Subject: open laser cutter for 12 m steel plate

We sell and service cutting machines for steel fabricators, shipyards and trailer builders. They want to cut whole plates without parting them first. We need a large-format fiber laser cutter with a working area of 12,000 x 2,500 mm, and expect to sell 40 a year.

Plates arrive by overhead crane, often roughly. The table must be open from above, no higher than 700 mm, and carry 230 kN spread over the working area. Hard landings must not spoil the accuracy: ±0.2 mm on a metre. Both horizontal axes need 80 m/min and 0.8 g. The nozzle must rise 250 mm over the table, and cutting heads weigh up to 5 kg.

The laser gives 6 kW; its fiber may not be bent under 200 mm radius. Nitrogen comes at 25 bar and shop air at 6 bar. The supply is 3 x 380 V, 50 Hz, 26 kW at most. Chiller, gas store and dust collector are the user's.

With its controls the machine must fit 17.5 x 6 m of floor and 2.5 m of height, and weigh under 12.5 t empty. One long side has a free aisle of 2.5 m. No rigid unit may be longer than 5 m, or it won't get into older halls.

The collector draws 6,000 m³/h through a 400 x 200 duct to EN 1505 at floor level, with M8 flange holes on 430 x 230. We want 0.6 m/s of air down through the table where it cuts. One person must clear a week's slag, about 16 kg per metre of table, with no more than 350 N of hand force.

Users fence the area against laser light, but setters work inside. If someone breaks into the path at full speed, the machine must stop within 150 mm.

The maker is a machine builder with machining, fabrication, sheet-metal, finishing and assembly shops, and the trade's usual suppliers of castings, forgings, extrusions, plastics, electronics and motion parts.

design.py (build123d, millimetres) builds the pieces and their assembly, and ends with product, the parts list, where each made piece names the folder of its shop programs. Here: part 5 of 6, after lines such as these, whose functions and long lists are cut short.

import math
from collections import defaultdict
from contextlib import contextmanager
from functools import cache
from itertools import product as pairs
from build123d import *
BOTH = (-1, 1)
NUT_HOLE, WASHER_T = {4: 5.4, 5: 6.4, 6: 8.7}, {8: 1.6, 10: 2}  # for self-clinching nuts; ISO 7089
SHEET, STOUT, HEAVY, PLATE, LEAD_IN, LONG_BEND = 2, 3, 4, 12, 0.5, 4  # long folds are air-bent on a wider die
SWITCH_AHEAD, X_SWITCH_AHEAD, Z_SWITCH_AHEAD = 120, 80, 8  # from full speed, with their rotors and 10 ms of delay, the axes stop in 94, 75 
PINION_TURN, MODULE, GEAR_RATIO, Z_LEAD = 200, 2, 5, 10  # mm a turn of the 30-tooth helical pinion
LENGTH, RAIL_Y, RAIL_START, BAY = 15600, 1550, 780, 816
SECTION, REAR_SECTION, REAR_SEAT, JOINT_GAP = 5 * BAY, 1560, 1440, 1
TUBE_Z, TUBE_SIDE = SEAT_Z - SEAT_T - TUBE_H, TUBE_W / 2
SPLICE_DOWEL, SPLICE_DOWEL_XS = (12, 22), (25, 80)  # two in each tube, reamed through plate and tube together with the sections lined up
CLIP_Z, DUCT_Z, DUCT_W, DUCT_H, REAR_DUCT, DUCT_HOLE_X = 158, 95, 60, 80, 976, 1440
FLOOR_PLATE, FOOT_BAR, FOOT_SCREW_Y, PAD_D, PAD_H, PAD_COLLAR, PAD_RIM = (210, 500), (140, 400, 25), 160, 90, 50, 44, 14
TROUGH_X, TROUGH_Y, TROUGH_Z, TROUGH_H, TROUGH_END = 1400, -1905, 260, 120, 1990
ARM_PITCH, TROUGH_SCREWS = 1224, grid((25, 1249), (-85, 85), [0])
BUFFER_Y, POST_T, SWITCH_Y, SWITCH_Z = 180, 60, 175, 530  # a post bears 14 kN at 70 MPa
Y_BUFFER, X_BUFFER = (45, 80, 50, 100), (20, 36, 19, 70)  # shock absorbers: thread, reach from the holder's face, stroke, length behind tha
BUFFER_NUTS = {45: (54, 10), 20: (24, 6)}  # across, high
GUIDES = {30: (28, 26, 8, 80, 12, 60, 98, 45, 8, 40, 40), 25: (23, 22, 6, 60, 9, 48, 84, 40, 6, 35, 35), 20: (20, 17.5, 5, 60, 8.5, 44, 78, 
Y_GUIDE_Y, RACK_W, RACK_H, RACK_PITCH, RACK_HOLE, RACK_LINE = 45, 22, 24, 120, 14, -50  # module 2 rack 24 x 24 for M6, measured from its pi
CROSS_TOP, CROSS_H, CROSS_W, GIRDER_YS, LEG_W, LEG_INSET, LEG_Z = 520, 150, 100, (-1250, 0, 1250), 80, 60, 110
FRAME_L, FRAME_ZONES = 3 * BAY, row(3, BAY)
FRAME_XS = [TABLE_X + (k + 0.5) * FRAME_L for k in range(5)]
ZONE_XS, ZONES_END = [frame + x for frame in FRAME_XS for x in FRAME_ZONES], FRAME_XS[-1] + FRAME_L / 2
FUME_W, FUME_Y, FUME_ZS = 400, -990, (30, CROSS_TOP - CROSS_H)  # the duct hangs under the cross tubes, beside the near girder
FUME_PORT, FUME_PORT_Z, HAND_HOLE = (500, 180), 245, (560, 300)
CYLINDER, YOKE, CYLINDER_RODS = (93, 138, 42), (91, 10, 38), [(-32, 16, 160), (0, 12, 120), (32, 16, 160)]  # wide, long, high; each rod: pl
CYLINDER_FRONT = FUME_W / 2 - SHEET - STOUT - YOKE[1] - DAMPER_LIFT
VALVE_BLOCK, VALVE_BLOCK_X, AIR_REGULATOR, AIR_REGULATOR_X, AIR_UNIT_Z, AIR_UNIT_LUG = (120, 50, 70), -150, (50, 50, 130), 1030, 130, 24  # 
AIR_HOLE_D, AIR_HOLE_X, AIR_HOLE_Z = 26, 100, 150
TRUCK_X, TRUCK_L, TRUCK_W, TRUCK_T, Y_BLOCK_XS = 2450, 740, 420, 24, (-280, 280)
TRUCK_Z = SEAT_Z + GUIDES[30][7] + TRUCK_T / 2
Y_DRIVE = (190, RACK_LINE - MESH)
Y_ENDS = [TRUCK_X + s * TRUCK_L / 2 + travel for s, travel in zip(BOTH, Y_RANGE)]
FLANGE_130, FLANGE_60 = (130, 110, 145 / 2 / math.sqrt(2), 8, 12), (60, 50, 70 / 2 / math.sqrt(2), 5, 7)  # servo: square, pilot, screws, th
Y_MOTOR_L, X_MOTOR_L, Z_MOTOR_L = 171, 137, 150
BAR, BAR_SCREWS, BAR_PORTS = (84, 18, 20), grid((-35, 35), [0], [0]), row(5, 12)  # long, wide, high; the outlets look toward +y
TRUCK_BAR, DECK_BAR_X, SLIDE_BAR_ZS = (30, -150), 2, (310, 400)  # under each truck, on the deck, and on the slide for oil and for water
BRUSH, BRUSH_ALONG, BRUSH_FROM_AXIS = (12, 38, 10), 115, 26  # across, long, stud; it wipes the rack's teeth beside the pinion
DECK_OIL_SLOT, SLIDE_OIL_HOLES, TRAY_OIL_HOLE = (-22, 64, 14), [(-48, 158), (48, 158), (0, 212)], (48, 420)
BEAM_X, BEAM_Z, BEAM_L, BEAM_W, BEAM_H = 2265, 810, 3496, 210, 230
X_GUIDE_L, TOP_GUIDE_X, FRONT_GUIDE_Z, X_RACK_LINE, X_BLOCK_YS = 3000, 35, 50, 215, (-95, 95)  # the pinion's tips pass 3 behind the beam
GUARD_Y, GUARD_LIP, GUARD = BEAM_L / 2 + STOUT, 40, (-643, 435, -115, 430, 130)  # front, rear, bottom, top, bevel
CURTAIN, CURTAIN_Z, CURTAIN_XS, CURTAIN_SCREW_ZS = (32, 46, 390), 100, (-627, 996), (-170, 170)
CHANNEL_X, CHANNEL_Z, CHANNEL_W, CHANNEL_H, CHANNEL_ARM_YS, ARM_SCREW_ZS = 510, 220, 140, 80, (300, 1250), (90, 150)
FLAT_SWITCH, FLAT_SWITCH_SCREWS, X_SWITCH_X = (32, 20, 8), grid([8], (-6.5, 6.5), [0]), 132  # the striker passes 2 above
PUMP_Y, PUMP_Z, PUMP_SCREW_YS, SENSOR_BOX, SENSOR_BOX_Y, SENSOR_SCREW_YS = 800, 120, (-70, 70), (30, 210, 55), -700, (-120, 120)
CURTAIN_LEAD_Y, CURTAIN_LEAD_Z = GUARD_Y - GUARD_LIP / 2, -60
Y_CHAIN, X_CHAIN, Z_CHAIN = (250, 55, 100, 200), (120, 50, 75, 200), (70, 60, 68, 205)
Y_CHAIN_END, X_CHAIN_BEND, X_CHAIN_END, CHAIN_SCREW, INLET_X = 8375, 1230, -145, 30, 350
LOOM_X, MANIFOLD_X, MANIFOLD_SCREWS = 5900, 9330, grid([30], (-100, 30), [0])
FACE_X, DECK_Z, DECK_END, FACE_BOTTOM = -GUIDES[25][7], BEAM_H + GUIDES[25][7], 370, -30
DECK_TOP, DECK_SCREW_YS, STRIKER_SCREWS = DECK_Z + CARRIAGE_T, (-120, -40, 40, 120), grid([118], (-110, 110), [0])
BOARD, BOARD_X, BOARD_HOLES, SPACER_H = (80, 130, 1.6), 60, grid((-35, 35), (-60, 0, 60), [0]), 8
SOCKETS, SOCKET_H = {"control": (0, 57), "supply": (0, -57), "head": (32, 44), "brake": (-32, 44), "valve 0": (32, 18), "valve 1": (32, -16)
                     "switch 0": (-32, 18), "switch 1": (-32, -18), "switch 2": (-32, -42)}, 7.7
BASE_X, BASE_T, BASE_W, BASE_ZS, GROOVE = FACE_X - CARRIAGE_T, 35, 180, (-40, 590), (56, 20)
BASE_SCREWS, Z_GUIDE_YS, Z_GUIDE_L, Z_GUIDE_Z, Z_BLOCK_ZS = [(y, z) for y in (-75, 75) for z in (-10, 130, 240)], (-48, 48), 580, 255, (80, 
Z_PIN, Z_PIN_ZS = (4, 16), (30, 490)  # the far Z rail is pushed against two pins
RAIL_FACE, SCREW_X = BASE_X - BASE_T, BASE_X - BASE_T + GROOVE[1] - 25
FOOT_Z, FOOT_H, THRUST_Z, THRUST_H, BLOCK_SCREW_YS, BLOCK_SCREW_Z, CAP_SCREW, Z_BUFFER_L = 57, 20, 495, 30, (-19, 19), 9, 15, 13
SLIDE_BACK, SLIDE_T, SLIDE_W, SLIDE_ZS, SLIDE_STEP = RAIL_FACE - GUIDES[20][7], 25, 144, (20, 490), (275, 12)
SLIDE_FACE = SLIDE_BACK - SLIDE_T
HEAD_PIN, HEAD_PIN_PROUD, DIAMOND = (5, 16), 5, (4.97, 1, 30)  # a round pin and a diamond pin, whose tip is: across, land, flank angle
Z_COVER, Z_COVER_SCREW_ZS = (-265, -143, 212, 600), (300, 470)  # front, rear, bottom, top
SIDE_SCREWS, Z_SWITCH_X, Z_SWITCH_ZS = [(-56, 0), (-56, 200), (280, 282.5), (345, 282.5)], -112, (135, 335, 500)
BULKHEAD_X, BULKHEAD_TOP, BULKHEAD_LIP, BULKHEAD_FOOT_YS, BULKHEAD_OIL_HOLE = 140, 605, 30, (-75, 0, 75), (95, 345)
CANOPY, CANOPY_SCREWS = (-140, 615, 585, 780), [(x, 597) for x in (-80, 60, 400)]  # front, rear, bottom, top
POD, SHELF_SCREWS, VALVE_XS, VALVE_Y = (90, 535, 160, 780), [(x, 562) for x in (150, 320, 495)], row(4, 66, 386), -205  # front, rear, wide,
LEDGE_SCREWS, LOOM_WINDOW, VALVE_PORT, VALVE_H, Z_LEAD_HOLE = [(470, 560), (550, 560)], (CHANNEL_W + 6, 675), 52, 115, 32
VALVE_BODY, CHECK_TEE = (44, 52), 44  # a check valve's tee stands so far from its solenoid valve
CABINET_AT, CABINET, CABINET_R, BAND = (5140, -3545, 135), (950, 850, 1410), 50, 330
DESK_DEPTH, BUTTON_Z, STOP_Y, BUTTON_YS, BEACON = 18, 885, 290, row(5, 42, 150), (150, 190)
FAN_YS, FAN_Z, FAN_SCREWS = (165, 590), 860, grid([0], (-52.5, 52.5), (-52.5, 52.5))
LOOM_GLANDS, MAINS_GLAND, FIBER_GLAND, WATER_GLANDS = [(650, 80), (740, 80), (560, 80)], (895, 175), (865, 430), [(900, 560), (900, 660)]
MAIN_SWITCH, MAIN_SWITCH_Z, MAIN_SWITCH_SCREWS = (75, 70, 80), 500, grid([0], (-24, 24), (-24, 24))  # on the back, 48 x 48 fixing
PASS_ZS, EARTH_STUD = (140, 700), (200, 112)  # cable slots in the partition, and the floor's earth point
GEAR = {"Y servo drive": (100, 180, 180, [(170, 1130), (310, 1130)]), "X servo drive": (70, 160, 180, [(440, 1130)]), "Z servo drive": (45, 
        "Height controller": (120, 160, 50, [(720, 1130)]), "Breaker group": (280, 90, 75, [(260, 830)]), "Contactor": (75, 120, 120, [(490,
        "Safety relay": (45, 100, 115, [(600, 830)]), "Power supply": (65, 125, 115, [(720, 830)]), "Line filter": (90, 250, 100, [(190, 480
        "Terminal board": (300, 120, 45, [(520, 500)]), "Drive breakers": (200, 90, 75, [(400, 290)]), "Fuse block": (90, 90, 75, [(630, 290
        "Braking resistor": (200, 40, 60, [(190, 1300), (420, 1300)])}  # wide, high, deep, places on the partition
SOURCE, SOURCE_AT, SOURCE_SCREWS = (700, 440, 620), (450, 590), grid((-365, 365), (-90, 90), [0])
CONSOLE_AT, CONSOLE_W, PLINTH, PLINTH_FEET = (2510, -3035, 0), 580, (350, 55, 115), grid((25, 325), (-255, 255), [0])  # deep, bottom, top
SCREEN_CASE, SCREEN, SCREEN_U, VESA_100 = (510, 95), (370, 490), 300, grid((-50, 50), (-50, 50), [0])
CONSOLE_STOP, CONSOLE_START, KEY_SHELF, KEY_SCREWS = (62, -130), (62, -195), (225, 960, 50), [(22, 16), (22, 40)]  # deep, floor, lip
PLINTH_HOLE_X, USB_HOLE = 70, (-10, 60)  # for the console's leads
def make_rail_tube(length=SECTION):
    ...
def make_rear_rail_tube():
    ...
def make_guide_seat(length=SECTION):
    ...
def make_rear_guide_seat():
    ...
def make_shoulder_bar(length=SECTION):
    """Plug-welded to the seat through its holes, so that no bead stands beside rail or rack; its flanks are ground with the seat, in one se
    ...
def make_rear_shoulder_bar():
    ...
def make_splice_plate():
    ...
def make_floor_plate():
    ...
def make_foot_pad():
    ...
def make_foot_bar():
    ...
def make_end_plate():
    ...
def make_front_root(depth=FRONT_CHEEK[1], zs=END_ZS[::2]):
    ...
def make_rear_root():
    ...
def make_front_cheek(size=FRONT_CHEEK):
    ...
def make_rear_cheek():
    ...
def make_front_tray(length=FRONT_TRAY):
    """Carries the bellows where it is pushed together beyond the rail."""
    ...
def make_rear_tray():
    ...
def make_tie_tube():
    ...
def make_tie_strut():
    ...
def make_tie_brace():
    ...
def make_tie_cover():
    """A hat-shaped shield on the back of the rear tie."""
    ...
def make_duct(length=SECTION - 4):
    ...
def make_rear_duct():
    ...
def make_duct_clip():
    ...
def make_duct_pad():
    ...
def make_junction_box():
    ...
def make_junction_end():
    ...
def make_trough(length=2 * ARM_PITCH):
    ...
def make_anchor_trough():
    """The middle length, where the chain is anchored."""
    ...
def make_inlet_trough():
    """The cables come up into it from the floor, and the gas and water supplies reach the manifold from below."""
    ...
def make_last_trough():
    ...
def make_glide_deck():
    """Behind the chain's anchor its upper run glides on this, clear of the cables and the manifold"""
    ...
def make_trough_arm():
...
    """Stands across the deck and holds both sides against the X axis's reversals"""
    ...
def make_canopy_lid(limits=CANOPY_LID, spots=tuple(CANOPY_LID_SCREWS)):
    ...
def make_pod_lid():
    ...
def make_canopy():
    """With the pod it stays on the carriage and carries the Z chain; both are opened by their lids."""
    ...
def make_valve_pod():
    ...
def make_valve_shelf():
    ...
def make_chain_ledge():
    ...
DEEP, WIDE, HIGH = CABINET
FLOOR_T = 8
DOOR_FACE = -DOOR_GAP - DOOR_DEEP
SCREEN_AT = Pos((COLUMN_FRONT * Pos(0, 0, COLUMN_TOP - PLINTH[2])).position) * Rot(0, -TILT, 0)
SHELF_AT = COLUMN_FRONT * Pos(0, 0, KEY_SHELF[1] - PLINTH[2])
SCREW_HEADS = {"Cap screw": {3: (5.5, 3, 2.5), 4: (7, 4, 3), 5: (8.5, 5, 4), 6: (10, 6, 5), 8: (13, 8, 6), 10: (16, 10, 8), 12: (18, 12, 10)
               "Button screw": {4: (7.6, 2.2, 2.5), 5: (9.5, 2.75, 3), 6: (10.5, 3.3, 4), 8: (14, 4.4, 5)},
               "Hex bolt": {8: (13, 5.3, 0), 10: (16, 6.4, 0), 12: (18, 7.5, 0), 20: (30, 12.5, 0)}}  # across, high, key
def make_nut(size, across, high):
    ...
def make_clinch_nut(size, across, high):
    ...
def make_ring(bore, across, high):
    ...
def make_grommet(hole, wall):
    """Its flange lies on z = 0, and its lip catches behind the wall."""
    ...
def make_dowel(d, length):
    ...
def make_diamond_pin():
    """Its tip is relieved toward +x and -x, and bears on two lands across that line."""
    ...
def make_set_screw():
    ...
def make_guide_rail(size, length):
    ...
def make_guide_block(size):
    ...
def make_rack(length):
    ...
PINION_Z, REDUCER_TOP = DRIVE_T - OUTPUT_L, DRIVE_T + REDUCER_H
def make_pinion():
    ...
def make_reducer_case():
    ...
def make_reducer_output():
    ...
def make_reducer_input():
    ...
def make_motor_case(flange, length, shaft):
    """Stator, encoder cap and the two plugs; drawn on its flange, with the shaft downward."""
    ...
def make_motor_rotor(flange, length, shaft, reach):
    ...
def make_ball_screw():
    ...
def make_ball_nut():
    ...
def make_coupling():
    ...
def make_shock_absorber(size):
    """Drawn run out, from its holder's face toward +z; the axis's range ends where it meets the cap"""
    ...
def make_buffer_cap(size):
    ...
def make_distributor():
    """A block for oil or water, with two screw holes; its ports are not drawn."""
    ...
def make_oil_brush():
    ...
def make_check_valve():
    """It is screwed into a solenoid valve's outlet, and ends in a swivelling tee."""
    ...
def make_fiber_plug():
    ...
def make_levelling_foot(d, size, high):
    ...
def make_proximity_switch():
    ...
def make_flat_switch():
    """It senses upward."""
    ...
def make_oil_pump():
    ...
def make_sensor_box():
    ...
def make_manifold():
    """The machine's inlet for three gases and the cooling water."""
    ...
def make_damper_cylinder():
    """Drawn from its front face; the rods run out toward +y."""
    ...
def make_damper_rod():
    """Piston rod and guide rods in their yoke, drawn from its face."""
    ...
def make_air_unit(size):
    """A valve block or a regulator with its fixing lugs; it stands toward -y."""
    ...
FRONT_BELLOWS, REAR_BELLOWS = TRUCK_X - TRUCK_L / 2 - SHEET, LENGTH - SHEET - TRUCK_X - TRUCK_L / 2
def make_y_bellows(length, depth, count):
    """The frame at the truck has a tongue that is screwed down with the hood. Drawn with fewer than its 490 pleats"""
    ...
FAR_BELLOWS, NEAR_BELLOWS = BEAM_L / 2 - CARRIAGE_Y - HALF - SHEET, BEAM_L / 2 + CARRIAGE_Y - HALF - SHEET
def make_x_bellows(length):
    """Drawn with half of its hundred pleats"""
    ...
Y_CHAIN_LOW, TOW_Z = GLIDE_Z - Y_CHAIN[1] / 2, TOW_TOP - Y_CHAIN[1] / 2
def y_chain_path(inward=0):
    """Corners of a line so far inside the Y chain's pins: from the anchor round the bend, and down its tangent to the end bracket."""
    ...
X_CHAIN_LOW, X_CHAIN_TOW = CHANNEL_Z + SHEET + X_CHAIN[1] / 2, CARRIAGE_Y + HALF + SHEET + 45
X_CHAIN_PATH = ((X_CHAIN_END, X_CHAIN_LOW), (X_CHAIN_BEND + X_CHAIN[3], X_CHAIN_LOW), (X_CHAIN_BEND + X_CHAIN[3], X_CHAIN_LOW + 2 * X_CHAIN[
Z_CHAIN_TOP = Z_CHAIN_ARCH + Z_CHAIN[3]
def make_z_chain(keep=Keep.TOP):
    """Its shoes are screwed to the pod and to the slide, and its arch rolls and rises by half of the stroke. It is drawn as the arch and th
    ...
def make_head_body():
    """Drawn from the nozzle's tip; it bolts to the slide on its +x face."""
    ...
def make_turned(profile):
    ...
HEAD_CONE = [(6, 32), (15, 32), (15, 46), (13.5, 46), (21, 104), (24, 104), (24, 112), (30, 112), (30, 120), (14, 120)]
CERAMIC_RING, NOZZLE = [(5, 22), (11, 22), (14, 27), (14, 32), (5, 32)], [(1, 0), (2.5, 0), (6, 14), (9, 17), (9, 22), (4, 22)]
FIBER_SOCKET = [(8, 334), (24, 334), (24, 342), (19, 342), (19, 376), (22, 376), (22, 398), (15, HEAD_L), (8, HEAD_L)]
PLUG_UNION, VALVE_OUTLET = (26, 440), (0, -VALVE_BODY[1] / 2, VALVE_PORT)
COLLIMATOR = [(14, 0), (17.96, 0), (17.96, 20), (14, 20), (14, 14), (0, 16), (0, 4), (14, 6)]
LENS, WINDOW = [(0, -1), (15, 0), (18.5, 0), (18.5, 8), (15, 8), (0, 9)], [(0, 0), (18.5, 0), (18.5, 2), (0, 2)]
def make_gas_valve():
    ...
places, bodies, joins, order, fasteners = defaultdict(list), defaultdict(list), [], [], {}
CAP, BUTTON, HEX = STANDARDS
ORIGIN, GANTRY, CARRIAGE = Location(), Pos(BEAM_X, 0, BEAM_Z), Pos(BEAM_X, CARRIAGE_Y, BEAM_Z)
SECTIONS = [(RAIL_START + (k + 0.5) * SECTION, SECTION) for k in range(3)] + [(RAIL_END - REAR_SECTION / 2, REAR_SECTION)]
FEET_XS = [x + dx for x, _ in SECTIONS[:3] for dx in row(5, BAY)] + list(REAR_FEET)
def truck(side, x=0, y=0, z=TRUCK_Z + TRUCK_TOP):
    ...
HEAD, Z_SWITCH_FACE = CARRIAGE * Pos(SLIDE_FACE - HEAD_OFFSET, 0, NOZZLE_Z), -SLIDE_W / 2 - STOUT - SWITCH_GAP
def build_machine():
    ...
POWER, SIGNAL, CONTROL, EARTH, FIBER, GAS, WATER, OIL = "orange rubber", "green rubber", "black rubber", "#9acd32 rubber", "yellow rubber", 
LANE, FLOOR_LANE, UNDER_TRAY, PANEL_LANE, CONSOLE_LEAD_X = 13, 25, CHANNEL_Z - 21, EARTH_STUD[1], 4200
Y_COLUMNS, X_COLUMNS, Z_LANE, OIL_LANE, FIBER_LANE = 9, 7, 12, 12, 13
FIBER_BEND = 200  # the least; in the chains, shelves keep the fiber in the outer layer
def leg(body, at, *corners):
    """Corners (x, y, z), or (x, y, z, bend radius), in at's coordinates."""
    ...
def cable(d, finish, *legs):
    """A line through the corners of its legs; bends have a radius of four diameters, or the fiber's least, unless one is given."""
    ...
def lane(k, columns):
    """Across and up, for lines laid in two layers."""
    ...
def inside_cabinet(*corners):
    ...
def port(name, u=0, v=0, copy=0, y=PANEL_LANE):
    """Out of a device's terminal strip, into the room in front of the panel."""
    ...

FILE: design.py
def through_gland(k, name, u, v, copy=0):
    """From a device down through one of the loom glands, and over the floor towards the near rail."""
    (x, y), (across, up), turn_of = LOOM_GLANDS[k // 7], lane(k + 5, Y_COLUMNS), math.tau * k / 6
    x, y = x + LANE * math.cos(turn_of) * (k % 7 > 0), y + LANE * math.sin(turn_of) * (k % 7 > 0)
    start, floor = port(name, u, v, copy, y), FLOOR_LANE - up
    return start + [("frame", start[1][1] - Vector(0, 0, 110))] + inside_cabinet((x, y, 90), (x, y, floor - CABINET_AT[2]), (LOOM_X - CABINET_AT[0] - across, y + 500, floor - CABINET_AT[2]))


def up_to_trough(k):
    """Under the near rail to the middle of the bed, and up into the trough."""
    across, up = lane(k, Y_COLUMNS)
    floor, rise = FLOOR_LANE - up, TROUGH_X + 6 * ARM_PITCH + INLET_X + 70 + up
    return leg("frame", ORIGIN, (LOOM_X - across, across - RAIL_Y, floor, 200), (rise - 540, across - RAIL_Y, floor, 200), (rise - 220, TROUGH_Y + across, floor, 200),
               (rise, TROUGH_Y + across, floor, 120), (rise, TROUGH_Y + across, Y_CHAIN_LOW + up, 120))


def along_y_chain(k):
    (across, up), at = lane(k, Y_COLUMNS), Pos(0, TROUGH_Y, 0)
    anchor, low, high, pivot = [(x, across, z) for x, z in y_chain_path(up)]
    return leg("frame", at, anchor) + leg("gantry", at, (*low, Y_CHAIN[3] - up), (*high, Y_CHAIN[3] - up), (*pivot, FIBER_BEND))


def y_chain(k):
    """Along the Y chain, and up into the cable drop."""
    across, up = lane(k, Y_COLUMNS)
    return along_y_chain(k) + leg("gantry", ORIGIN, (BEAM_X + CHANNEL_X + up, TROUGH_Y + across, TOW_Z - up, 100))


def along_x_chain(k):
    (across, up), (start, low), (bend, _), (_, high), (end, _) = lane(k, X_COLUMNS), *X_CHAIN_PATH
    x = CHANNEL_X + across
    return on_gantry((x, start, low + up)) + leg("carriage", GANTRY, (x, bend - up, low + up, X_CHAIN[3] - up), (x, bend - up, high - up, X_CHAIN[3] - up), (x, end, high - up))


def x_chain(k):
    """Up the drop with a quarter twist, along tray and X chain, and in through the carriage's far side."""
    (across, up), twist = lane(k, X_COLUMNS), lane(k, Y_COLUMNS)[0]
    x = CHANNEL_X + across
    return on_gantry((CHANNEL_X + up, TROUGH_Y + twist, -80), (x, TROUGH_Y + up, 100), (x, TROUGH_Y + up, X_CHAIN_LOW + up, 100)) + along_x_chain(k)


def in_carriage(*corners):
    return leg("carriage", CARRIAGE, *corners)


def x_inlet(k, y):
    across, up = lane(k, X_COLUMNS)
    return in_carriage((CHANNEL_X + across, y, X_CHAIN_PATH[-1][1] - up))


def z_lane(k):
    """Outward and across, for lines laid three by three; the fiber has lane 6."""
    return (k // 3 - 1) * Z_LANE, (k % 3 - 1) * Z_LANE


def z_inlet(k):
    """From the canopy into the valve pod, below the Z chain's fixed end."""
    u, v = z_lane(k)
    x, y, _ = (Z_CHAIN_AT * Pos(2 * Z_CHAIN[3] + u, v, 0)).position
    return in_carriage((x, -60, 670 + 8 * k), (x, y, 670 + 8 * k))

def z_chain(k):
    """Over the Z chain's arch and down into the Z cover."""
    (u, v), at = z_lane(k), CARRIAGE * Z_CHAIN_AT
    return (leg("carriage", at, (2 * Z_CHAIN[3] + u, v, Z_CHAIN_TOP + u, Z_CHAIN[3] + u), (-u, v, Z_CHAIN_TOP + u, Z_CHAIN[3] + u))
            + leg("slide", at, (-u, v, Z_COVER[3] - 30)))


def on_slide(*corners):
    return leg("slide", CARRIAGE, *corners)


def at_head(*corners):
    return leg("slide", HEAD, *corners)


def board_plug(k, z):
    """Up out of the junction board's socket k."""
    return in_carriage((BOARD_X + SOCKETS[k][0], SOCKETS[k][1], DECK_TOP + SPACER_H + BOARD[2] + SOCKET_H), (BOARD_X + SOCKETS[k][0], SOCKETS[k][1], z))


def on_gantry(*corners):
    return leg("gantry", GANTRY, *corners)


def under_tray(k):
    """The x of a lane through the slots of the tray arms."""
    return CHANNEL_X - CHANNEL_W / 2 + 13 + 9 * k


def sensor_lead(k, x):
    """Out of the sensor box and into a lane under the tray."""
    y = SENSOR_BOX_Y + 20 * k - 70
    return on_gantry((BEAM_W + SENSOR_BOX[0], y, PUMP_Z), (x, y, PUMP_Z), (x, y, UNDER_TRAY))


BAR_X, OIL_BAR_Z, WATER_BAR_Z = SLIDE_FACE - BAR[2] / 2, *SLIDE_BAR_ZS


def fiber():
    """Unspliced from the source to the head, in a lane of its own; it turns into the trough in one wide loop, and rises at the back of the cable drop."""
    (x, y), source, floor = (FIBER_GLAND[0] + 4, FIBER_GLAND[1] - 23), FLOOR_T + SOURCE[2], FLOOR_LANE - LANE / 2
    offset, (across, up) = lane(3, Y_COLUMNS)[0], lane(-1, Y_COLUMNS)
    loop, side, riser = TROUGH_X + 6 * ARM_PITCH + INLET_X + 155, TROUGH_Y + across, CHANNEL_X + 55
    (rear, outer), (u, v) = lane(FIBER_LANE, X_COLUMNS), z_lane(6)
    level = X_CHAIN_PATH[-1][1] - outer
    return cable(8, FIBER, inside_cabinet((x - 2 * FIBER_BEND, y, source), (x - 2 * FIBER_BEND, y, source + FIBER_BEND + 10), (x, y, source + FIBER_BEND + 10), (x, y, floor - CABINET_AT[2]),
                                          (LOOM_X - CABINET_AT[0] - offset, WIDE - 50, floor - CABINET_AT[2])),
                 leg("frame", ORIGIN, (LOOM_X - offset, offset - RAIL_Y, floor), (loop, offset - RAIL_Y, floor), (loop, side, Y_CHAIN_LOW + up)),
                 along_y_chain(-1), leg("gantry", ORIGIN, (BEAM_X + riser, side, TOW_Z - up)),
                 on_gantry((riser, side, X_CHAIN_LOW + outer), (riser, -1500, X_CHAIN_LOW + outer), (CHANNEL_X + rear, -900, X_CHAIN_LOW + outer)), along_x_chain(FIBER_LANE)[:-1],
                 in_carriage((CHANNEL_X + rear, 90, level)), leg("carriage", CARRIAGE * Z_CHAIN_AT, (2 * Z_CHAIN[3] + u, v, level)), z_chain(6), at_head((0, 0, 580), (0, 0, 500)))


def loom():
    """The seventeen lines that share the Y chain with the fiber; the first twelve go on through the X chain."""
    feed = lambda k, *device: through_gland(k - 5, *device) + up_to_trough(k) + y_chain(k)
    hose = lambda k: leg("frame", ORIGIN, (MANIFOLD_X, TROUGH_Y + lane(k, Y_COLUMNS)[0], Y_CHAIN_LOW + lane(k, Y_COLUMNS)[1])) + y_chain(k) + x_chain(k)
    valve_z, inlet = CANOPY[2] + VALVE_PORT, WATER_BAR_Z + BAR[1] / 2
    lines = [cable(10, GAS, hose(k), x_inlet(k, 80 - 20 * k), in_carriage((x, -60, valve_z), (x, VALVE_Y + VALVE_BODY[1] / 2, valve_z))) for k, x in enumerate(VALVE_XS[1:])]
    for k, side in ((3, -1), (4, 1)):
        lines.append(cable(10, WATER, hose(k), x_inlet(k, 20 * k - 30), z_inlet(1 + side), z_chain(1 + side), on_slide((BAR_X, side * 18, inlet + 50), (BAR_X, side * 18, inlet))))
    lines.append(cable(8, CONTROL, feed(5, "Safety relay", -8, 20), x_chain(5), x_inlet(5, 85), in_carriage((100, 85, 640)), board_plug("supply", 520)[::-1]))
    lines.append(cable(6, CONTROL, feed(6, "Height controller", 30, -20), x_chain(6), x_inlet(6, 70), z_inlet(3), z_chain(3), at_head((18, -45, 580), (18, -45, 268))))
    lines.append(cable(9, CONTROL, feed(7, "Terminal board", 100, 10), x_chain(7), x_inlet(7, 105), in_carriage((100, 105, 640)), board_plug("control", 520)[::-1]))
    x_plug, z_plug = X_DRIVE.position.X + 0.75 * FLANGE_130[0], SCREW_X + 0.75 * FLANGE_60[0]
    for k, (d, finish, share) in enumerate(((9, POWER, 0.62), (7, SIGNAL, 0.88))):
        z = DECK_TOP + REDUCER_TOP + share * X_MOTOR_L
        lines.append(cable(d, finish, feed(8 + k, "X servo drive", 20 * k - 10, 40 * k - 20), x_chain(8 + k), x_inlet(8 + k, 0), in_carriage((x_plug + 50, 0, z), (x_plug, 0, z))))
        z = BASE_ZS[1] + PLATE + share * Z_MOTOR_L
        lines.append(cable(7, finish, feed(10 + k, "Z servo drive", 16 * k - 8, 40 * k - 20), x_chain(10 + k), x_inlet(10 + k, -20), in_carriage((400, 0, z), (z_plug, 0, z))))
    out_of_drop = lambda k, x: on_gantry((CHANNEL_X + lane(k, Y_COLUMNS)[1], TROUGH_Y + lane(k, Y_COLUMNS)[0], -80), (x, TROUGH_Y + lane(k, Y_COLUMNS)[0], 90), (x, TROUGH_Y + lane(k, Y_COLUMNS)[0], UNDER_TRAY + 6), (x, -1600, UNDER_TRAY))
    for k, (side, (d, finish, share)) in enumerate(pairs(BOTH, ((10, POWER, 0.62), (7, SIGNAL, 0.88))), 12):
        x, y, plug = (under_tray(6 - k % 2 * 1.2) if side > 0 else 565 - 20 * (k % 2)), side * (RAIL_Y + Y_DRIVE[1]), TRUCK_X + Y_DRIVE[0] - BEAM_X + 0.75 * FLANGE_130[0]
        z = TRUCK_Z + TRUCK_TOP + REDUCER_TOP + share * Y_MOTOR_L - BEAM_Z
        beyond = on_gantry((x, y - 190, UNDER_TRAY), (plug + 90, y - 100, z + 20), (plug + 90, y, z)) if side > 0 else on_gantry((x, y, z))
        lines.append(cable(d, finish, feed(k, "Y servo drive", 40 * (k % 2) - 20, 40 * (k % 2) - 20, side > 0), out_of_drop(k, x), beyond, on_gantry((plug, y, z))))
    y = SENSOR_BOX_Y - 90
    lines.append(cable(8, CONTROL, feed(16, "Safety relay", 8, -15), out_of_drop(16, under_tray(3.6)), on_gantry((under_tray(3.6), y - 130, UNDER_TRAY), (under_tray(3.6), y, PUMP_Z), (BEAM_W + SENSOR_BOX[0], y, PUMP_Z))))
    return lines


def carriage_leads():
    valve_z, top, wall, outlet = CANOPY[2] + VALVE_PORT, CANOPY[2] + VALVE_H, -HALF - SHEET, VALVE_Y + VALVE_OUTLET[1]
    tee, regulator, below = outlet - CHECK_TEE, VALVE_XS[0], WATER_BAR_Z - BAR[1] / 2
    lines = [cable(10, GAS, in_carriage((b - 16, tee, valve_z), (a + 16, tee, valve_z))) for a, b in zip(VALVE_XS[1:], VALVE_XS[2:])]  # the last tee is plugged
    lines.append(cable(10, GAS, in_carriage((VALVE_XS[1] - 16, tee, valve_z), (regulator, tee, valve_z), (regulator, outlet, valve_z))))
    lines.append(cable(10, GAS, in_carriage((regulator, VALVE_Y - VALVE_OUTLET[1], valve_z), (regulator, 30, valve_z), (175, 30, 700)), z_inlet(8), z_chain(8),
                       at_head((-18, 50, 580), (-18, 50, 280), (0, 47, 210), (0, 47, 166))))
    for s in BOTH:  # the plug and the head are cooled side by side
        lines.append(cable(6, WATER, on_slide((BAR_X, s * 12, below), (BAR_X, s * 12, below - 25)), at_head((0, s * 52, 485), (0, s * 52, PLUG_UNION[1]), (0, s * PLUG_UNION[0], PLUG_UNION[1]))))
        lines.append(cable(6, WATER, on_slide((BAR_X, s * 24, below), (BAR_X, s * 24, below - 18)), at_head((20, s * 64, 495), (0, s * 64, 400), (0, s * 64, 322, 19), (0, s * 44, 322))))
    lines.append(cable(6, CONTROL, board_plug("head", 678), z_inlet(1), z_chain(1), at_head((28, 0, 600), (28, 0, 375), (45, 0, 338), (45, 0, 314))))
    lines.append(cable(4, CONTROL, at_head((0, -47, 166), (0, -47, 222))))
    lines += [cable(4, CONTROL, board_plug(f"valve {k}", 620 + 6 * k), in_carriage((x, -90, top - 15), (x, VALVE_Y + 18, top - 15))) for k, x in enumerate(VALVE_XS)]
    lines.append(cable(4, CONTROL, board_plug("brake", 660), in_carriage((-20, 0, 660), (SCREW_X + FLANGE_60[0] / 2, 0, 660))))
    for k, z in enumerate(Z_SWITCH_ZS):
        x, y = Z_SWITCH_X + Z_LEAD_HOLE, -118 + 7 * k
        lines.append(cable(4, CONTROL, in_carriage((Z_SWITCH_X, Z_SWITCH_FACE - 85, z), (Z_SWITCH_X, wall - 32, z), (x, wall - 32, z), (x, y, z), (x, y, 400 + 20 * k)), board_plug(f"switch {k}", 400 + 20 * k)[::-1]))
    return lines


def oil_lines():
    """From the pump to four metering blocks, and from these to the twelve guide blocks, the ball nut and a brush on each rack."""
    lines, lane_x, lane_z, half = [], under_tray(2.25), UNDER_TRAY + 7, BAR[1] / 2
    pump = lambda dy: on_gantry((BEAM_W + 110, PUMP_Y + dy, PUMP_Z + 40), (lane_x, PUMP_Y + dy, PUMP_Z + 40), (lane_x, PUMP_Y + dy, lane_z))
    for side in BOTH:
        at, (x, y), inside = truck(side, z=TRUCK_Z - TRUCK_TOP - BAR[2] / 2), TRUCK_BAR, -TRUCK_W / 2 - 15
        under, down = lambda *corners: leg("gantry", at, *[(side * u, v, w) for u, v, w in corners]), side * (RAIL_Y + inside)
        brush_x, brush_y = Y_DRIVE[0] - BRUSH_ALONG, Y_DRIVE[1] + BRUSH_FROM_AXIS
        lines.append(cable(4, OIL, pump(20 * side), on_gantry((lane_x, down, lane_z)), under((x + 12, inside, 300), (x + 12, inside, 0), (x + 12, y - half, 0))))
        for s, block_x in zip(BOTH, Y_BLOCK_XS):
            lines.append(cable(4, OIL, under((x + 6 * s - 6, y + half, 0), (x + 6 * s - 6, Y_GUIDE_Y, 0), (block_x - s * GUIDES[30][6] / 2, Y_GUIDE_Y, 0))))
        lines.append(cable(4, OIL, under((x + BAR_PORTS[3], y + half, 0), (x + BAR_PORTS[3], brush_y, 0), (brush_x - 7, brush_y, 0))))
    (x, y), top, level = TRAY_OIL_HOLE, DECK_TOP + BAR[2], X_CHAIN_LOW + lane(OIL_LANE, X_COLUMNS)[1]
    lines.append(cable(4, OIL, pump(0), on_gantry((lane_x, 80 - y, lane_z), (CHANNEL_X + x, -y, lane_z - 15), (CHANNEL_X + x, -y, level)), along_x_chain(OIL_LANE), x_inlet(OIL_LANE, 120),
                       in_carriage((DECK_BAR_X, 120, 640), (DECK_BAR_X, 0, 560), (DECK_BAR_X, 0, top))))
    outlet = lambda y, z: ((DECK_BAR_X - half, y, top - BAR[2] / 2), (DECK_OIL_SLOT[0], y, top - BAR[2] / 2, 12), (DECK_OIL_SLOT[0], y, z))
    nipple, end = GUIDES[25][7] - 8, X_BLOCK_YS[1] - GUIDES[25][6] / 2
    for s in BOTH:
        lines.append(cable(4, OIL, in_carriage(*outlet(12 * s, BEAM_H + nipple), (TOP_GUIDE_X, 12 * s, BEAM_H + nipple), (TOP_GUIDE_X, s * end, BEAM_H + nipple))))
        lines.append(cable(4, OIL, in_carriage(*outlet(24 * s, 200), (-nipple, 24 * s, 150), (-nipple, 24 * s, FRONT_GUIDE_Z), (-nipple, s * end, FRONT_GUIDE_Z))))
    (x, y, _), (hole_y, hole_z) = (X_DRIVE * Pos(BRUSH_ALONG, BRUSH_FROM_AXIS, 0)).position, BULKHEAD_OIL_HOLE
    lines.append(cable(4, OIL, in_carriage((DECK_BAR_X, 20, top), (DECK_BAR_X, 20, hole_z), (DECK_BAR_X, hole_y, hole_z), (x - 50, hole_y, hole_z), (x, y, hole_z), (x, y, DECK_Z + BRUSH[2]))))
    lines.append(cable(4, OIL, in_carriage((DECK_BAR_X, -20, top), (DECK_BAR_X, -20, 630), (100, -20, 700)), z_inlet(4), z_chain(4),
                       on_slide((BAR_X - 18, 8, 430), (BAR_X - 18, 8, 380), (BAR_X, 8, 340), (BAR_X, 8, OIL_BAR_Z + half))))
    start, nipple, (_, between) = OIL_BAR_Z - half, SLIDE_BACK + 6.5, SLIDE_OIL_HOLES[0]
    for s, (k, way) in pairs(BOTH, enumerate(BOTH)):
        port_y, y = s * BAR_PORTS[3 + k], s * (Z_GUIDE_YS[1] + 3 * way)
        lines.append(cable(4, OIL, on_slide((BAR_X, port_y, start), (BAR_X, port_y, start - 25), (BAR_X - 5, y, 225), (BAR_X - 5, y, between), (nipple, y, between, 12), (nipple, y, Z_BLOCK_ZS[k] - way * GUIDES[20][6] / 2))))
    lines.append(cable(4, OIL, on_slide((BAR_X, 0, start), (BAR_X, 0, SLIDE_OIL_HOLES[2][1], 12), (SCREW_X - 20, 0, SLIDE_OIL_HOLES[2][1]))))
    return lines


def gantry_leads():
    lines, inner = [], GUARD_Y - STOUT - CURTAIN[1] / 2
    for side in BOTH:
        k, (a, b, c) = 3 * (side > 0), (under_tray(n * 0.75) for n in range(3))
        lines.append(cable(5, CONTROL, sensor_lead(k, b), on_gantry((b, side * 1620, UNDER_TRAY), (380, side * 1690, CURTAIN_LEAD_Z), (300, side * CURTAIN_LEAD_Y, CURTAIN_LEAD_Z), (CURTAIN_XS[0] + CURTAIN[0] / 2, side * CURTAIN_LEAD_Y, CURTAIN_LEAD_Z))))
        lines.append(cable(5, CONTROL, sensor_lead(k + 1, c), on_gantry((c, side * 1640, UNDER_TRAY), (620, side * inner, 30), (CURTAIN_XS[1] - CURTAIN[0] / 2, side * inner, 30))))
        y, past, z = side * X_SWITCH_Y, side * (X_STOP_Y + 50), BEAM_H + FLAT_SWITCH[2] - 2
        lines.append(cable(4, CONTROL, sensor_lead(k + 2, a), on_gantry((a, past, UNDER_TRAY), (360, past, z), (180, past, z), (180, y, z), (X_SWITCH_X + FLAT_SWITCH[0] / 2, y, z))))
    x = under_tray(3.6)
    lines.append(cable(5, CONTROL, sensor_lead(7, x), on_gantry((x, PUMP_Y - 90, UNDER_TRAY), (x, PUMP_Y - 45, PUMP_Z + 25), (BEAM_W + 110, PUMP_Y - 45, PUMP_Z + 25))))
    return lines


def floor_leads():
    y, duct, tail, drop = -RAIL_Y - TUBE_SIDE - STOUT - DUCT_W / 2, TUBE_Z + DUCT_Z, SWITCH_Z - 38, SECTIONS[1][0] - DUCT_HOLE_X
    beside = lambda k: -RAIL_Y - 60 - 11 * (k - 12)
    under_rail = lambda k, *device: through_gland(k, *device) + leg("frame", ORIGIN, (LOOM_X - lane(k + 5, Y_COLUMNS)[0], beside(k), FLOOR_LANE - lane(k + 5, Y_COLUMNS)[1]))
    (front, rear), hole = (end - s * SWITCH_AHEAD for s, end in zip(BOTH, Y_ENDS)), SECTIONS[0][0] - DUCT_HOLE_X
    lines = [cable(4, CONTROL, under_rail(12 + k, "Terminal board", 40 * k - 120, -15), leg("frame", ORIGIN, (drop + 90, y, FLOOR_LANE), (drop + 3 * s, y, FLOOR_LANE), (drop + 3 * s, y, duct + 15 * k), *way, (x, -RAIL_Y - SWITCH_Y, tail)))
             for k, (s, x, way) in enumerate([(-1, front, [(hole, y, duct), (hole, y, duct + 90), (front, -RAIL_Y - SWITCH_Y, tail - 30)]), (1, rear, [(rear - 100, y, duct + 15), (rear, -RAIL_Y - SWITCH_Y, duct + 15)])])]
    head, x = Pos(CONSOLE_AT) * SCREEN_AT, (SCREEN_AT * Pos(40, 0, -25)).position.X
    lines.append(cable(10, CONTROL, under_rail(14, "Terminal board", -40, -15), leg("frame", ORIGIN, (CONSOLE_LEAD_X, beside(14), FLOOR_LANE), (CONSOLE_AT[0] + x, CONSOLE_AT[1], FLOOR_LANE)), leg("frame", head, (40, 0, -25), (SCREEN_U - SCREEN[0] / 2 + 10, 0, -25))))
    lines.append(cable(5, CONTROL, under_rail(15, "Safety relay", -8, 0), leg("frame", ORIGIN, (CONSOLE_LEAD_X - 25, beside(15), FLOOR_LANE), (CONSOLE_AT[0] + x, CONSOLE_AT[1] + 10, FLOOR_LANE)),
                       leg("frame", head, (40, 10, -25), (62, -60, -72), (*CONSOLE_STOP, -72), (*CONSOLE_STOP, -45))))
    lines.append(cable(4, CONTROL, leg("frame", head, (*CONSOLE_START, -40), (*CONSOLE_START, -70), (SCREEN_U - 140, CONSOLE_START[1], -70), (SCREEN_U - 140, CONSOLE_START[1], -40))))
    inner, nut_z, x = FOOT_SCREW_Y - RAIL_Y, TUBE_Z - FOOT_BAR[2] - 9, FEET_XS[6]
    lines.append(cable(6, EARTH, through_gland(16, "Breaker group", 100, -15), leg("frame", ORIGIN, (LOOM_X - lane(21, Y_COLUMNS)[0], inner - 60, FLOOR_LANE), (x - 130, inner - 60, nut_z), (x, inner - 60, nut_z), (x, inner - 15, nut_z))))
    for x in FEET_XS[:15:3]:  # each table frame is bonded to the near rail, as the gap sensor measures against the plate
        lines.append(cable(6, EARTH, leg("frame", ORIGIN, (x, inner + 15, nut_z), (x, inner + 55, nut_z), (x + LEG_INSET, inner + 55, LEG_Z - 29), (x + LEG_INSET, GIRDER_YS[0] - 15, LEG_Z - 29))))
    (y, z), shelf = USB_HOLE, Pos(CONSOLE_AT) * SHELF_AT
    for s, start in ((1, [(-52.5, y + 2, 14), (-36, y + 2, 14), (-36, y + 2, z)]), (-1, [(-72.5, -200, 12), (-24, -200, 12), (-24, y - 2, 12), (-24, y - 2, z)])):  # keyboard and mouse
        lines.append(cable(3, CONTROL, leg("frame", shelf, *start, (36, y + 2 * s, z)), leg("frame", head, (100, y + 2 * s, -50), (SCREEN_U - 100, y + 2 * s, -50))))
    return lines


def zone_lines():
    """Air runs from the regulator, and the bus lead from the cabinet, from valve block to valve block under the near girder; each cylinder has two tubes."""
    (_, deep, high), wall, level = VALVE_BLOCK, FUME_Y - FUME_W / 2, 2 * FLOOR_LANE
    blocks, under, air, bus = [x + VALVE_BLOCK_X for x in FRAME_XS], AIR_UNIT_Z - high / 2, wall - 17, wall - 35
    into = lambda x, y: leg("frame", ORIGIN, (x, y, level), (x, y, under))
    lines = [cable(d, finish, into(a + 40, y)[::-1], into(b - 40, y)) for a, b in zip(blocks, blocks[1:]) for d, finish, y in ((8, GAS, air), (7, CONTROL, bus))]
    x = ZONES_END + AIR_REGULATOR_X - AIR_REGULATOR[0] / 2
    lines.append(cable(8, GAS, leg("frame", ORIGIN, (x, air, AIR_UNIT_Z + 40), (x - 80, air, AIR_UNIT_Z + 40), (x - 80, air, level)), into(blocks[-1] + 40, air)))
    across, up = lane(22, Y_COLUMNS)
    lines.append(cable(7, CONTROL, through_gland(17, "Terminal board", 0, -15),
                       leg("frame", ORIGIN, (LOOM_X - across, bus, FLOOR_LANE - up), (blocks[1], bus, level - LANE), (blocks[0] - 40, bus, level - LANE), (blocks[0] - 40, bus, under))))
    for frame, (k, x), (dx, back) in pairs(FRAME_XS, enumerate(FRAME_ZONES), ((-4, 120), (4, 15))):
        y, hole, z = CYLINDER_FRONT - back, x + AIR_HOLE_X + dx, AIR_HOLE_Z - 20 * k
        face = -FUME_W / 2 - deep
        out = face - 32 - dx * math.copysign(1, hole - VALVE_BLOCK_X)
        lines.append(cable(6, GAS, leg("frame", Pos(frame, FUME_Y, 0), (x + CYLINDER[0] / 2, y, FUME_PORT_Z), (hole, y, FUME_PORT_Z), (hole, y, AIR_HOLE_Z), (hole, out, AIR_HOLE_Z),
                                       (VALVE_BLOCK_X - dx, out, z), (VALVE_BLOCK_X - dx, face, z))))
    return lines


def cabinet_leads():
    (x, y), source, (breaker_x, breaker_z) = MAINS_GLAND, FLOOR_T + SOURCE[2], GEAR["Breaker group"][3][0]
    lines = [cable(26, CONTROL, inside_cabinet((x, y, -50), (x, y, MAIN_SWITCH_Z - MAIN_SWITCH[2] / 2))),
             cable(26, CONTROL, inside_cabinet((x, y, MAIN_SWITCH_Z + MAIN_SWITCH[2] / 2), (x, y, 660), (560, y, 660), (420, 290, 660), (breaker_x, 290, 660), (breaker_x, 290, breaker_z - GEAR["Breaker group"][1] / 2)))]
    lines.append(cable(6, EARTH, port("Breaker group", EARTH_STUD[0] - GEAR["Breaker group"][3][0][0], -15), inside_cabinet((*EARTH_STUD, FLOOR_T + SCREW_HEADS[HEX][8][1]))))
    lines += [cable(32, WATER, inside_cabinet((SOURCE_AT[0] + SOURCE[0] / 2, y, 200), (x, y, 200, 96), (x, y, -50))) for x, y in WATER_GLANDS]  # 35 l/min take 12 kW to the chiller
    drives = [("Y servo drive", 0), ("Y servo drive", 1), ("X servo drive", 0), ("Z servo drive", 0)]
    jumpers = [(15, ("Breaker group", -100), ("Line filter", -20, 40)), (15, ("Line filter", 20, 40), ("Contactor", 0, -20)), (15, ("Contactor", 0, 20), ("Contactor", 0, 20, 1)),
               (15, ("Contactor", 0, -20, 1), ("Drive breakers", 80, -10)), (6, ("Breaker group", 110), ("Power supply", 0, 20)), (7, ("Power supply", 0, -20), ("Fuse block", 0, 15)),
               (5, ("Fuse block", -30, 10), ("Terminal board", 130, 20)), (5, ("Fuse block", -30, -10), ("Safety relay", 8, 0)), (5, ("Fuse block", 30, 10), ("Height controller", -30, -20)),
               (5, ("Safety relay", -8, 10), ("Contactor", 22, 0)), (5, ("Safety relay", 0, 10), ("Contactor", -22, 0, 1)), (4, ("Safety relay", -8, -15), ("Terminal board", 70, 20)),
               (4, ("Height controller", 0, 20), ("Z servo drive", 8, 0))]
    for k, (name, copy) in enumerate(drives):  # power, commands, and quick stop with safe torque off
        jumpers += [(8, ("Drive breakers", 40 * k - 80, 10), (name, 0, -33, copy)), (5, ("Terminal board", 15 * k - 20, 20), (name, -8, 5, copy)), (5, ("Safety relay", 0, 6 * k - 20), (name, -8, 25, copy))]
    jumpers += [(7, ("Y servo drive", 25, 35, copy), ("Braking resistor", 0, 0, copy)) for copy in (0, 1)]
    lines += [cable(d, CONTROL, port(*a), port(*b)[::-1]) for d, a, b in jumpers]
    for d, device, x in ((16, ("Breaker group", 70, 0), 310), (6, ("Terminal board", 45, 20), 360), (7, ("Safety relay", 8, -8), 410)):  # the source's power, commands and interlock
        lines.append(cable(d, CONTROL, port(*device, y=130 + d), inside_cabinet((x, 130 + d, PASS_ZS[1]), (x, 620, PASS_ZS[1]), (x, 620, source))))
    for wall, way in ((0, 1), (WIDE, -1)):  # earth straps from the frames to the doors
        lines.append(cable(4, EARTH, inside_cabinet(*[(x, wall + way * y, 1100) for x, y in ((40, STOUT), (40, 40), (110, 40), (110, DOOR_FACE + SHEET))])))
    for k, y in enumerate(BUTTON_YS + [STOP_Y]):
        device, tail = (("Safety relay", 8, 15), 45) if y == STOP_Y else (("Terminal board", 12 * k - 130, 20), 40)
        lines.append(cable(4, CONTROL, inside_cabinet((tail - DESK_DEPTH, y, BUTTON_Z), (70, y, BUTTON_Z), (70, y, 640 + 6 * k), (330, PANEL_LANE, 640 + 6 * k)), port(*device)[::-1]))
    lines.append(cable(5, CONTROL, inside_cabinet((*BEACON, HIGH - 16), (*BEACON, HIGH - 70), (90, PANEL_LANE, HIGH - 120), (90, PANEL_LANE, 700)), port("Terminal board", -60, 20)[::-1]))
    hub = DEEP - SHEET - 36
    lines.append(cable(4, CONTROL, inside_cabinet((hub, FAN_YS[0], FAN_Z), (hub - 40, FAN_YS[0], FAN_Z), (hub - 90, PANEL_LANE, FAN_Z)), port("Fuse block", 30, -10)[::-1]))
    lines.append(cable(4, CONTROL, inside_cabinet((hub, FAN_YS[1], FAN_Z), (630, FAN_YS[1], FAN_Z), (630, FAN_YS[1], PASS_ZS[1]), (630, PANEL_LANE, PASS_ZS[1])), port("Fuse block", 15, -10)[::-1]))
    return lines

# ==== The product
S235, DC01, AL6061 = "mild steel S235", "steel DC01", "aluminium 6061-T6"
TEAL, WHITE, GREY, BLACK, SOOT, YELLOW = "#15707f paint", "#e6e7e8 paint", "#b4b2b0 paint", "#141414 paint", "#1f1f1f paint", "#e6c419 plastic"
Y_GUIDE, X_GUIDE, Z_GUIDE = (f"profile rail linear guide size {size}, preloaded and sealed" for size in GUIDES)
RACK_SET, REDUCER = "helical rack set module 2 with 30-tooth pinion, hardened, ground, cut and drilled to order", "planetary reducer 120, 5:1, 195 N m, long shaft on taper rollers"
Y_SERVO, X_SERVO = "servo motor 1.8 kW 400 V, 11.5 N m, 23-bit absolute encoder", "servo motor 0.85 kW 400 V, 5.4 N m, 23-bit absolute encoder"
Z_SERVO, BALL_SCREW = "servo motor 400 W 230 V, 1.27 N m, 24 V brake, 23-bit absolute encoder", "ball screw 16 x 10 with flanged nut, ends machined"
THRUST_PAIR, SIGNAL_TOWER = "angular-contact bearing pair 7001 DF", "signal tower 24 V 3 W, three lamps"
CUTTING_HEAD = "fiber cutting head 8 kW, 200 mm focus, gas to 2.5 MPa, with focus motor 24 V and gap sensor"
Y_ABSORBER, X_ABSORBER = (f"hydraulic shock absorber M{d} x 1.5, stroke {stroke}, {joules} J, with polyurethane cap" for (d, _, stroke, _), joules in ((Y_BUFFER, 680), (X_BUFFER, 125)))
Y_ENERGY_CHAIN, X_ENERGY_CHAIN, Z_ENERGY_CHAIN = (f"energy chain {wide} x {high}, radius {radius}" for wide, high, _, radius in (Y_CHAIN, X_CHAIN, Z_CHAIN))
Y_ENERGY_CHAIN += ", with glide shoes and a pivoting end bracket"
DAMPER_CYLINDER = "guided pneumatic cylinder, bore 25, stroke 100, 6 bar, with scrapers"


def made(folder, material, finish, threads=()):
    return {"folder": folder, "material": material, "finish": finish, **({"threads": threads} if threads else {})}


def bought(name, finish, material, grams, threads=()):
    return {"bought": name, "finish": finish, "material": material, "grams": grams, **({"threads": threads} if threads else {})}


def placed(piece, shape):
    return [Part(shape.wrapped.Moved(place.wrapped)) for place in places[piece]]


def pinion_force(motor_torque, motors):
    """Newtons at the rack, with 95% of the motor's torque through the reducer."""
    return round(motors * motor_torque * GEAR_RATIO * 0.95 * 2000 * math.pi / PINION_TURN)


def joint(name, kind, parent, moves, at, axis, travel=None):
    return {"name": name, "type": kind, "on": parent, "moves": moves, "at": list(at.position), "axis": list(axis), **({"range": list(travel)} if travel else {})}


if __name__ == "__main__":
    build_machine()
    assembly = Compound(children=[
        *placed("Pleated bellows Y front", make_y_bellows(FRONT_BELLOWS, 14, 52)),  # Pleated bellows Y front
        *placed("Pleated bellows Y rear", make_y_bellows(REAR_BELLOWS, 7, 160)),  # Pleated bellows Y rear

        *placed("Pleated bellows X near", make_x_bellows(NEAR_BELLOWS)),  # Pleated bellows X near
        *placed("Pleated bellows X far", make_x_bellows(FAR_BELLOWS)),  # Pleated bellows X far
        *placed("Floor plate", make_floor_plate()),  # Floor plate
        *placed("Foot pad", make_foot_pad()),  # Foot pad
        *placed("Floor duct", make_floor_duct()),  # Floor duct
        *placed("Aisle cover", make_aisle_cover()),  # Aisle cover
        *placed("Rail tube", make_rail_tube()),  # Rail tube
        *placed("Guide seat", make_guide_seat()),  # Guide seat
        *placed("Shoulder bar", make_shoulder_bar()),  # Shoulder bar
        *placed("Foot bar", make_foot_bar()),  # Foot bar
        *placed("End plate", make_end_plate()),  # End plate
        *placed("Buffer post", make_buffer_post()),  # Buffer post
        *placed("Switch bracket", make_switch_bracket()),  # Switch bracket
        *placed("Trough arm", make_trough_arm()),  # Trough arm
        *placed("Duct pad", make_duct_pad()),  # Duct pad
        *placed("Clinch nut M6", make_clinch_nut(6, 11, 4)),  # Clinch nut M6
        *placed("Rear rail tube", make_rear_rail_tube()),  # Rear rail tube
        *placed("Rear guide seat", make_rear_guide_seat()),  # Rear guide seat
        *placed("Rear shoulder bar", make_rear_shoulder_bar()),  # Rear shoulder bar
        *placed("Tie tube", make_tie_tube()),  # Tie tube
        *placed("Tie strut", make_tie_strut()),  # Tie strut
        *placed("Tie brace", make_tie_brace()),  # Tie brace
        *placed("Nut M20", make_nut(20, 30, 18)),  # Nut M20
        *placed("Splice plate", make_splice_plate()),  # Splice plate
        *placed("Washer M10", make_ring(10.5, 20, WASHER_T[10])),  # Washer M10
        *placed("Splice dowel", make_dowel(*SPLICE_DOWEL)),  # Splice dowel
        *placed("Y rail", make_guide_rail(30, SECTION)),  # Y rail
        *placed("Y rack", make_rack(SECTION / 2)),  # Y rack
        *placed("Short Y rail", make_guide_rail(30, REAR_SEAT)),  # Short Y rail
        *placed("Short Y rack", make_rack(REAR_SEAT)),  # Short Y rack
        *placed("Y block", make_guide_block(30)),  # Y block
        *placed("Front root", make_front_root()),  # Front root
        *placed("Front cheek", make_front_cheek()),  # Front cheek
        *placed("Front tray", make_front_tray()),  # Front tray
        *placed("Y damper", make_shock_absorber(Y_BUFFER)),  # Y damper
        *placed("Y buffer", make_buffer_cap(Y_BUFFER)),  # Y buffer
        *placed("Y buffer nut", make_nut(Y_BUFFER[0], *BUFFER_NUTS[Y_BUFFER[0]])),  # Y buffer nut
        *placed("Proximity switch", make_proximity_switch()),  # Proximity switch
        *placed("Thin nut", make_nut(12, 18, 6)),  # Thin nut
        *placed("Rear root", make_rear_root()),  # Rear root
        *placed("Rear cheek", make_rear_cheek()),  # Rear cheek
        *placed("Rear tray", make_rear_tray()),  # Rear tray
        *placed("Duct", make_duct()),  # Duct
        *placed("Duct clip", make_duct_clip()),  # Duct clip
        *placed("Grommet 16x2", make_grommet(16, SHEET)),  # Grommet 16x2
        *placed("Rear duct", make_rear_duct()),  # Rear duct
        *placed("Junction box", make_junction_box()),  # Junction box
        *placed("Junction end", make_junction_end()),  # Junction end
        *placed("Grommet 26x2", make_grommet(26, SHEET)),  # Grommet 26x2
        *placed("Tie cover", make_tie_cover()),  # Tie cover
        *placed("Trough", make_trough()),  # Trough
        *placed("Anchor trough", make_anchor_trough()),  # Anchor trough
        *placed("Inlet trough", make_inlet_trough()),  # Inlet trough
        *placed("Clinch nut M5", make_clinch_nut(5, 8.7, 2)),  # Clinch nut M5
        *placed("Last trough", make_last_trough()),  # Last trough
        *placed("Manifold", make_manifold()),  # Manifold
        *placed("Glide deck", make_glide_deck()),  # Glide deck
        *placed("Girder", make_girder()),  # Girder
        *placed("End cross tube", make_end_cross_tube()),  # End cross tube
        *placed("Cross tube", make_cross_tube()),  # Cross tube
        *placed("Comb", make_comb()),  # Comb
        *placed("Ridge", make_ridge()),  # Ridge
        *placed("Girder shield", make_girder_shield()),  # Girder shield
        *placed("Leg", make_leg()),  # Leg
        *placed("Leg plate", make_leg_plate()),  # Leg plate
        *placed("Panel rib", make_panel_rib()),  # Panel rib
        *placed("Table foot", make_levelling_foot(80, 20, LEG_Z + 20)),  # Table foot
        *placed("Last girder", make_last_girder()),  # Last girder
        *placed("Last comb", make_last_comb()),  # Last comb
        *placed("Fume duct", make_fume_duct()),  # Fume duct
        *placed("Cylinder stand", make_cylinder_stand()),  # Cylinder stand
        *placed("Fume duct top", make_fume_duct_top()),  # Fume duct top
        *placed("Fume duct cap", make_fume_duct_cap()),  # Fume duct cap
        *placed("Outlet cap", make_outlet_cap()),  # Outlet cap
        *placed("Fume sleeve", make_fume_sleeve()),  # Fume sleeve
        *placed("Front zone wall", make_front_zone_wall()),  # Front zone wall
        *placed("Rear zone wall", make_rear_zone_wall()),  # Rear zone wall
        *placed("End shelf", make_end_shelf()),  # End shelf
        *placed("Zone damper", make_zone_damper()),  # Zone damper
        *placed("Outlet duct", make_outlet_duct()),  # Outlet duct
        *placed("Outlet top", make_outlet_top()),  # Outlet top
        *placed("Outlet flange", make_outlet_flange()),  # Outlet flange
        *placed("Duct shield", make_duct_shield()),  # Duct shield
        *placed("Slag drawer", make_slag_drawer()),  # Slag drawer
        *placed("Damper cylinder", make_damper_cylinder()),  # Damper cylinder
        *placed("Damper rod", make_damper_rod()),  # Damper rod
        *placed("Valve block", make_air_unit(VALVE_BLOCK)),  # Valve block
        *placed("Air regulator", make_air_unit(AIR_REGULATOR)),  # Air regulator
        *placed("Slat", make_slat()),  # Slat
        *placed("Front panel", make_front_panel()),  # Front panel
        *placed("Crossbeam", make_crossbeam()),  # Crossbeam
        *placed("X rail", make_guide_rail(25, X_GUIDE_L)),  # X rail
        *placed("X rack", make_rack(X_GUIDE_L)),  # X rack
        *placed("Beam dowel", make_dowel(8, 30)),  # Beam dowel
        *placed("Near truck plate", make_near_truck_plate()),  # Near truck plate
        *placed("Riser side", make_riser_side()),  # Riser side
        *placed("Riser rib", make_riser_rib()),  # Riser rib
        *placed("Riser cap", make_riser_cap()),  # Riser cap
        *placed("Oil distributor", make_distributor()),  # Oil distributor
        *placed("Oil brush", make_oil_brush()),  # Oil brush
        *placed("Far truck plate", make_far_truck_plate()),  # Far truck plate
        *placed("Washer M8", make_ring(8.4, 16, WASHER_T[8])),  # Washer M8
        *placed("Reducer case", make_reducer_case()),  # Reducer case
        *placed("Reducer output", make_reducer_output()),  # Reducer output
        *placed("Reducer input", make_reducer_input()),  # Reducer input
        *placed("Reducer plate", make_reducer_plate()),  # Reducer plate
        *placed("Pinion", make_pinion()),  # Pinion
        *placed("Pinion washer", make_pinion_washer()),  # Pinion washer
        *placed("Jack block", make_jack_block()),  # Jack block
        *placed("Nut M8", make_nut(8, 13, 6.8)),  # Nut M8
        *placed("Y motor", make_motor_case(FLANGE_130, Y_MOTOR_L, 22)),  # Y motor
        *placed("Y motor rotor", make_motor_rotor(FLANGE_130, Y_MOTOR_L, 22, 55)),  # Y motor rotor
        *placed("Pinion guard", make_pinion_guard()),  # Pinion guard
        *placed("Truck skirt", make_truck_skirt()),  # Truck skirt
        *placed("X block", make_guide_block(25)),  # X block
        *placed("X stop block", make_x_stop_block()),  # X stop block
        *placed("X damper", make_shock_absorber(X_BUFFER)),  # X damper
        *placed("X buffer", make_buffer_cap(X_BUFFER)),  # X buffer
        *placed("X buffer nut", make_nut(X_BUFFER[0], *BUFFER_NUTS[X_BUFFER[0]])),  # X buffer nut
        *placed("Flat switch", make_flat_switch()),  # Flat switch
        *placed("Oil pump", make_oil_pump()),  # Oil pump
        *placed("Sensor box", make_sensor_box()),  # Sensor box
        *placed("Carriage deck", make_carriage_deck()),  # Carriage deck
        *placed("X striker", make_x_striker()),  # X striker
        *placed("Carriage face", make_carriage_face()),  # Carriage face
        *placed("X motor", make_motor_case(FLANGE_130, X_MOTOR_L, 22)),  # X motor
        *placed("X motor rotor", make_motor_rotor(FLANGE_130, X_MOTOR_L, 22, 55)),  # X motor rotor
        *placed("Board spacer", make_ring(3.2, 6, SPACER_H)),  # Board spacer
        *placed("Junction board", make_junction_board()),  # Junction board
        *placed("Bulkhead", make_bulkhead()),  # Bulkhead
        *placed("Grommet 26x3", make_grommet(26, STOUT)),  # Grommet 26x3
        *placed("Z base", make_z_base()),  # Z base
        *placed("Rail pin", make_dowel(*Z_PIN)),  # Rail pin
        *placed("Z rail", make_guide_rail(20, Z_GUIDE_L)),  # Z rail
        *placed("Z block", make_guide_block(20)),  # Z block
        *placed("Ball screw", make_ball_screw()),  # Ball screw
        *placed("Ball nut", make_ball_nut()),  # Ball nut
        *placed("Nut block", make_nut_block()),  # Nut block
        *placed("Z buffer", make_ring(18, 29, Z_BUFFER_L)),  # Z buffer
        *placed("Thrust block", make_thrust_block()),  # Thrust block
        *placed("Thrust inner ring", make_ring(12, 17.5, 16)),  # Thrust inner ring
        *placed("Thrust outer ring", make_ring(17.6, 28, 16)),  # Thrust outer ring
        *placed("Bearing cap", make_bearing_cap()),  # Bearing cap
        *placed("Bearing spacer", make_bearing_spacer()),  # Bearing spacer
        *placed("Bearing locknut", make_nut(12, 19, 7)),  # Bearing locknut
        *placed("Foot inner ring", make_ring(10, 15.1, 8)),  # Foot inner ring
        *placed("Foot outer ring", make_ring(15.7, 26, 8)),  # Foot outer ring
        *placed("Foot block", make_foot_block()),  # Foot block
        *placed("Coupling", make_coupling()),  # Coupling
        *placed("Z motor plate", make_z_motor_plate()),  # Z motor plate
        *placed("Z motor", make_motor_case(FLANGE_60, Z_MOTOR_L, 14)),  # Z motor
        *placed("Z motor rotor", make_motor_rotor(FLANGE_60, Z_MOTOR_L, 14, 30)),  # Z motor rotor
        *placed("Set screw", make_set_screw()),  # Set screw
        *placed("Z slide", make_z_slide()),  # Z slide
        *placed("Z cam", make_z_cam()),  # Z cam
        *placed("Head dowel", make_dowel(*HEAD_PIN)),  # Head dowel
        *placed("Head diamond pin", make_diamond_pin()),  # Head diamond pin
        *placed("Head body", make_head_body()),  # Head body
        *placed("Head cone", make_turned(HEAD_CONE)),  # Head cone
        *placed("Ceramic ring", make_turned(CERAMIC_RING)),  # Ceramic ring
        *placed("Nozzle", make_turned(NOZZLE)),  # Nozzle
        *placed("Fiber socket", make_turned(FIBER_SOCKET)),  # Fiber socket
        *placed("Protective window", make_turned(WINDOW)),  # Protective window
        *placed("Focus lens", make_turned(LENS)),  # Focus lens
        *placed("Collimator", make_turned(COLLIMATOR)),  # Collimator
        *placed("Water block", make_distributor()),  # Water block
        *placed("Fiber plug", make_fiber_plug()),  # Fiber plug
        *placed("Z cover", make_z_cover()),  # Z cover
        *placed("Z cover lid", make_z_cover_lid()),  # Z cover lid
        *placed("Far side", make_far_side()),  # Far side
        *placed("Clinch nut M4", make_clinch_nut(4, 7.9, 2)),  # Clinch nut M4
        *placed("Near side", make_near_side()),  # Near side
        *placed("Side strip", make_side_strip()),  # Side strip
        *placed("Switch strip", make_switch_strip()),  # Switch strip
        *placed("Grommet 9x2", make_grommet(9, SHEET)),  # Grommet 9x2
        *placed("Valve shelf", make_valve_shelf()),  # Valve shelf
        *placed("Gas regulator", make_gas_valve()),  # Gas regulator
        *placed("Gas valve", make_gas_valve()),  # Gas valve
        *placed("Check valve", make_check_valve()),  # Check valve
        *placed("Chain ledge", make_chain_ledge()),  # Chain ledge
        *placed("Canopy", make_canopy()),  # Canopy
        *placed("Valve pod", make_valve_pod()),  # Valve pod
        *placed("Z chain", make_z_chain()),  # Z chain
        *placed("Z chain end", make_z_chain(Keep.BOTTOM)),  # Z chain end
        *placed("Canopy lid", make_canopy_lid()),  # Canopy lid
        *placed("Pod lid", make_pod_lid()),  # Pod lid
        *placed("Chain tray", make_chain_tray()),  # Chain tray
        *placed("Tray arm", make_tray_arm()),  # Tray arm
        *placed("Truck hood", make_truck_hood()),  # Truck hood
        *placed("Near guard", make_near_guard()),  # Near guard
        *placed("Guard rib", make_guard_rib()),  # Guard rib
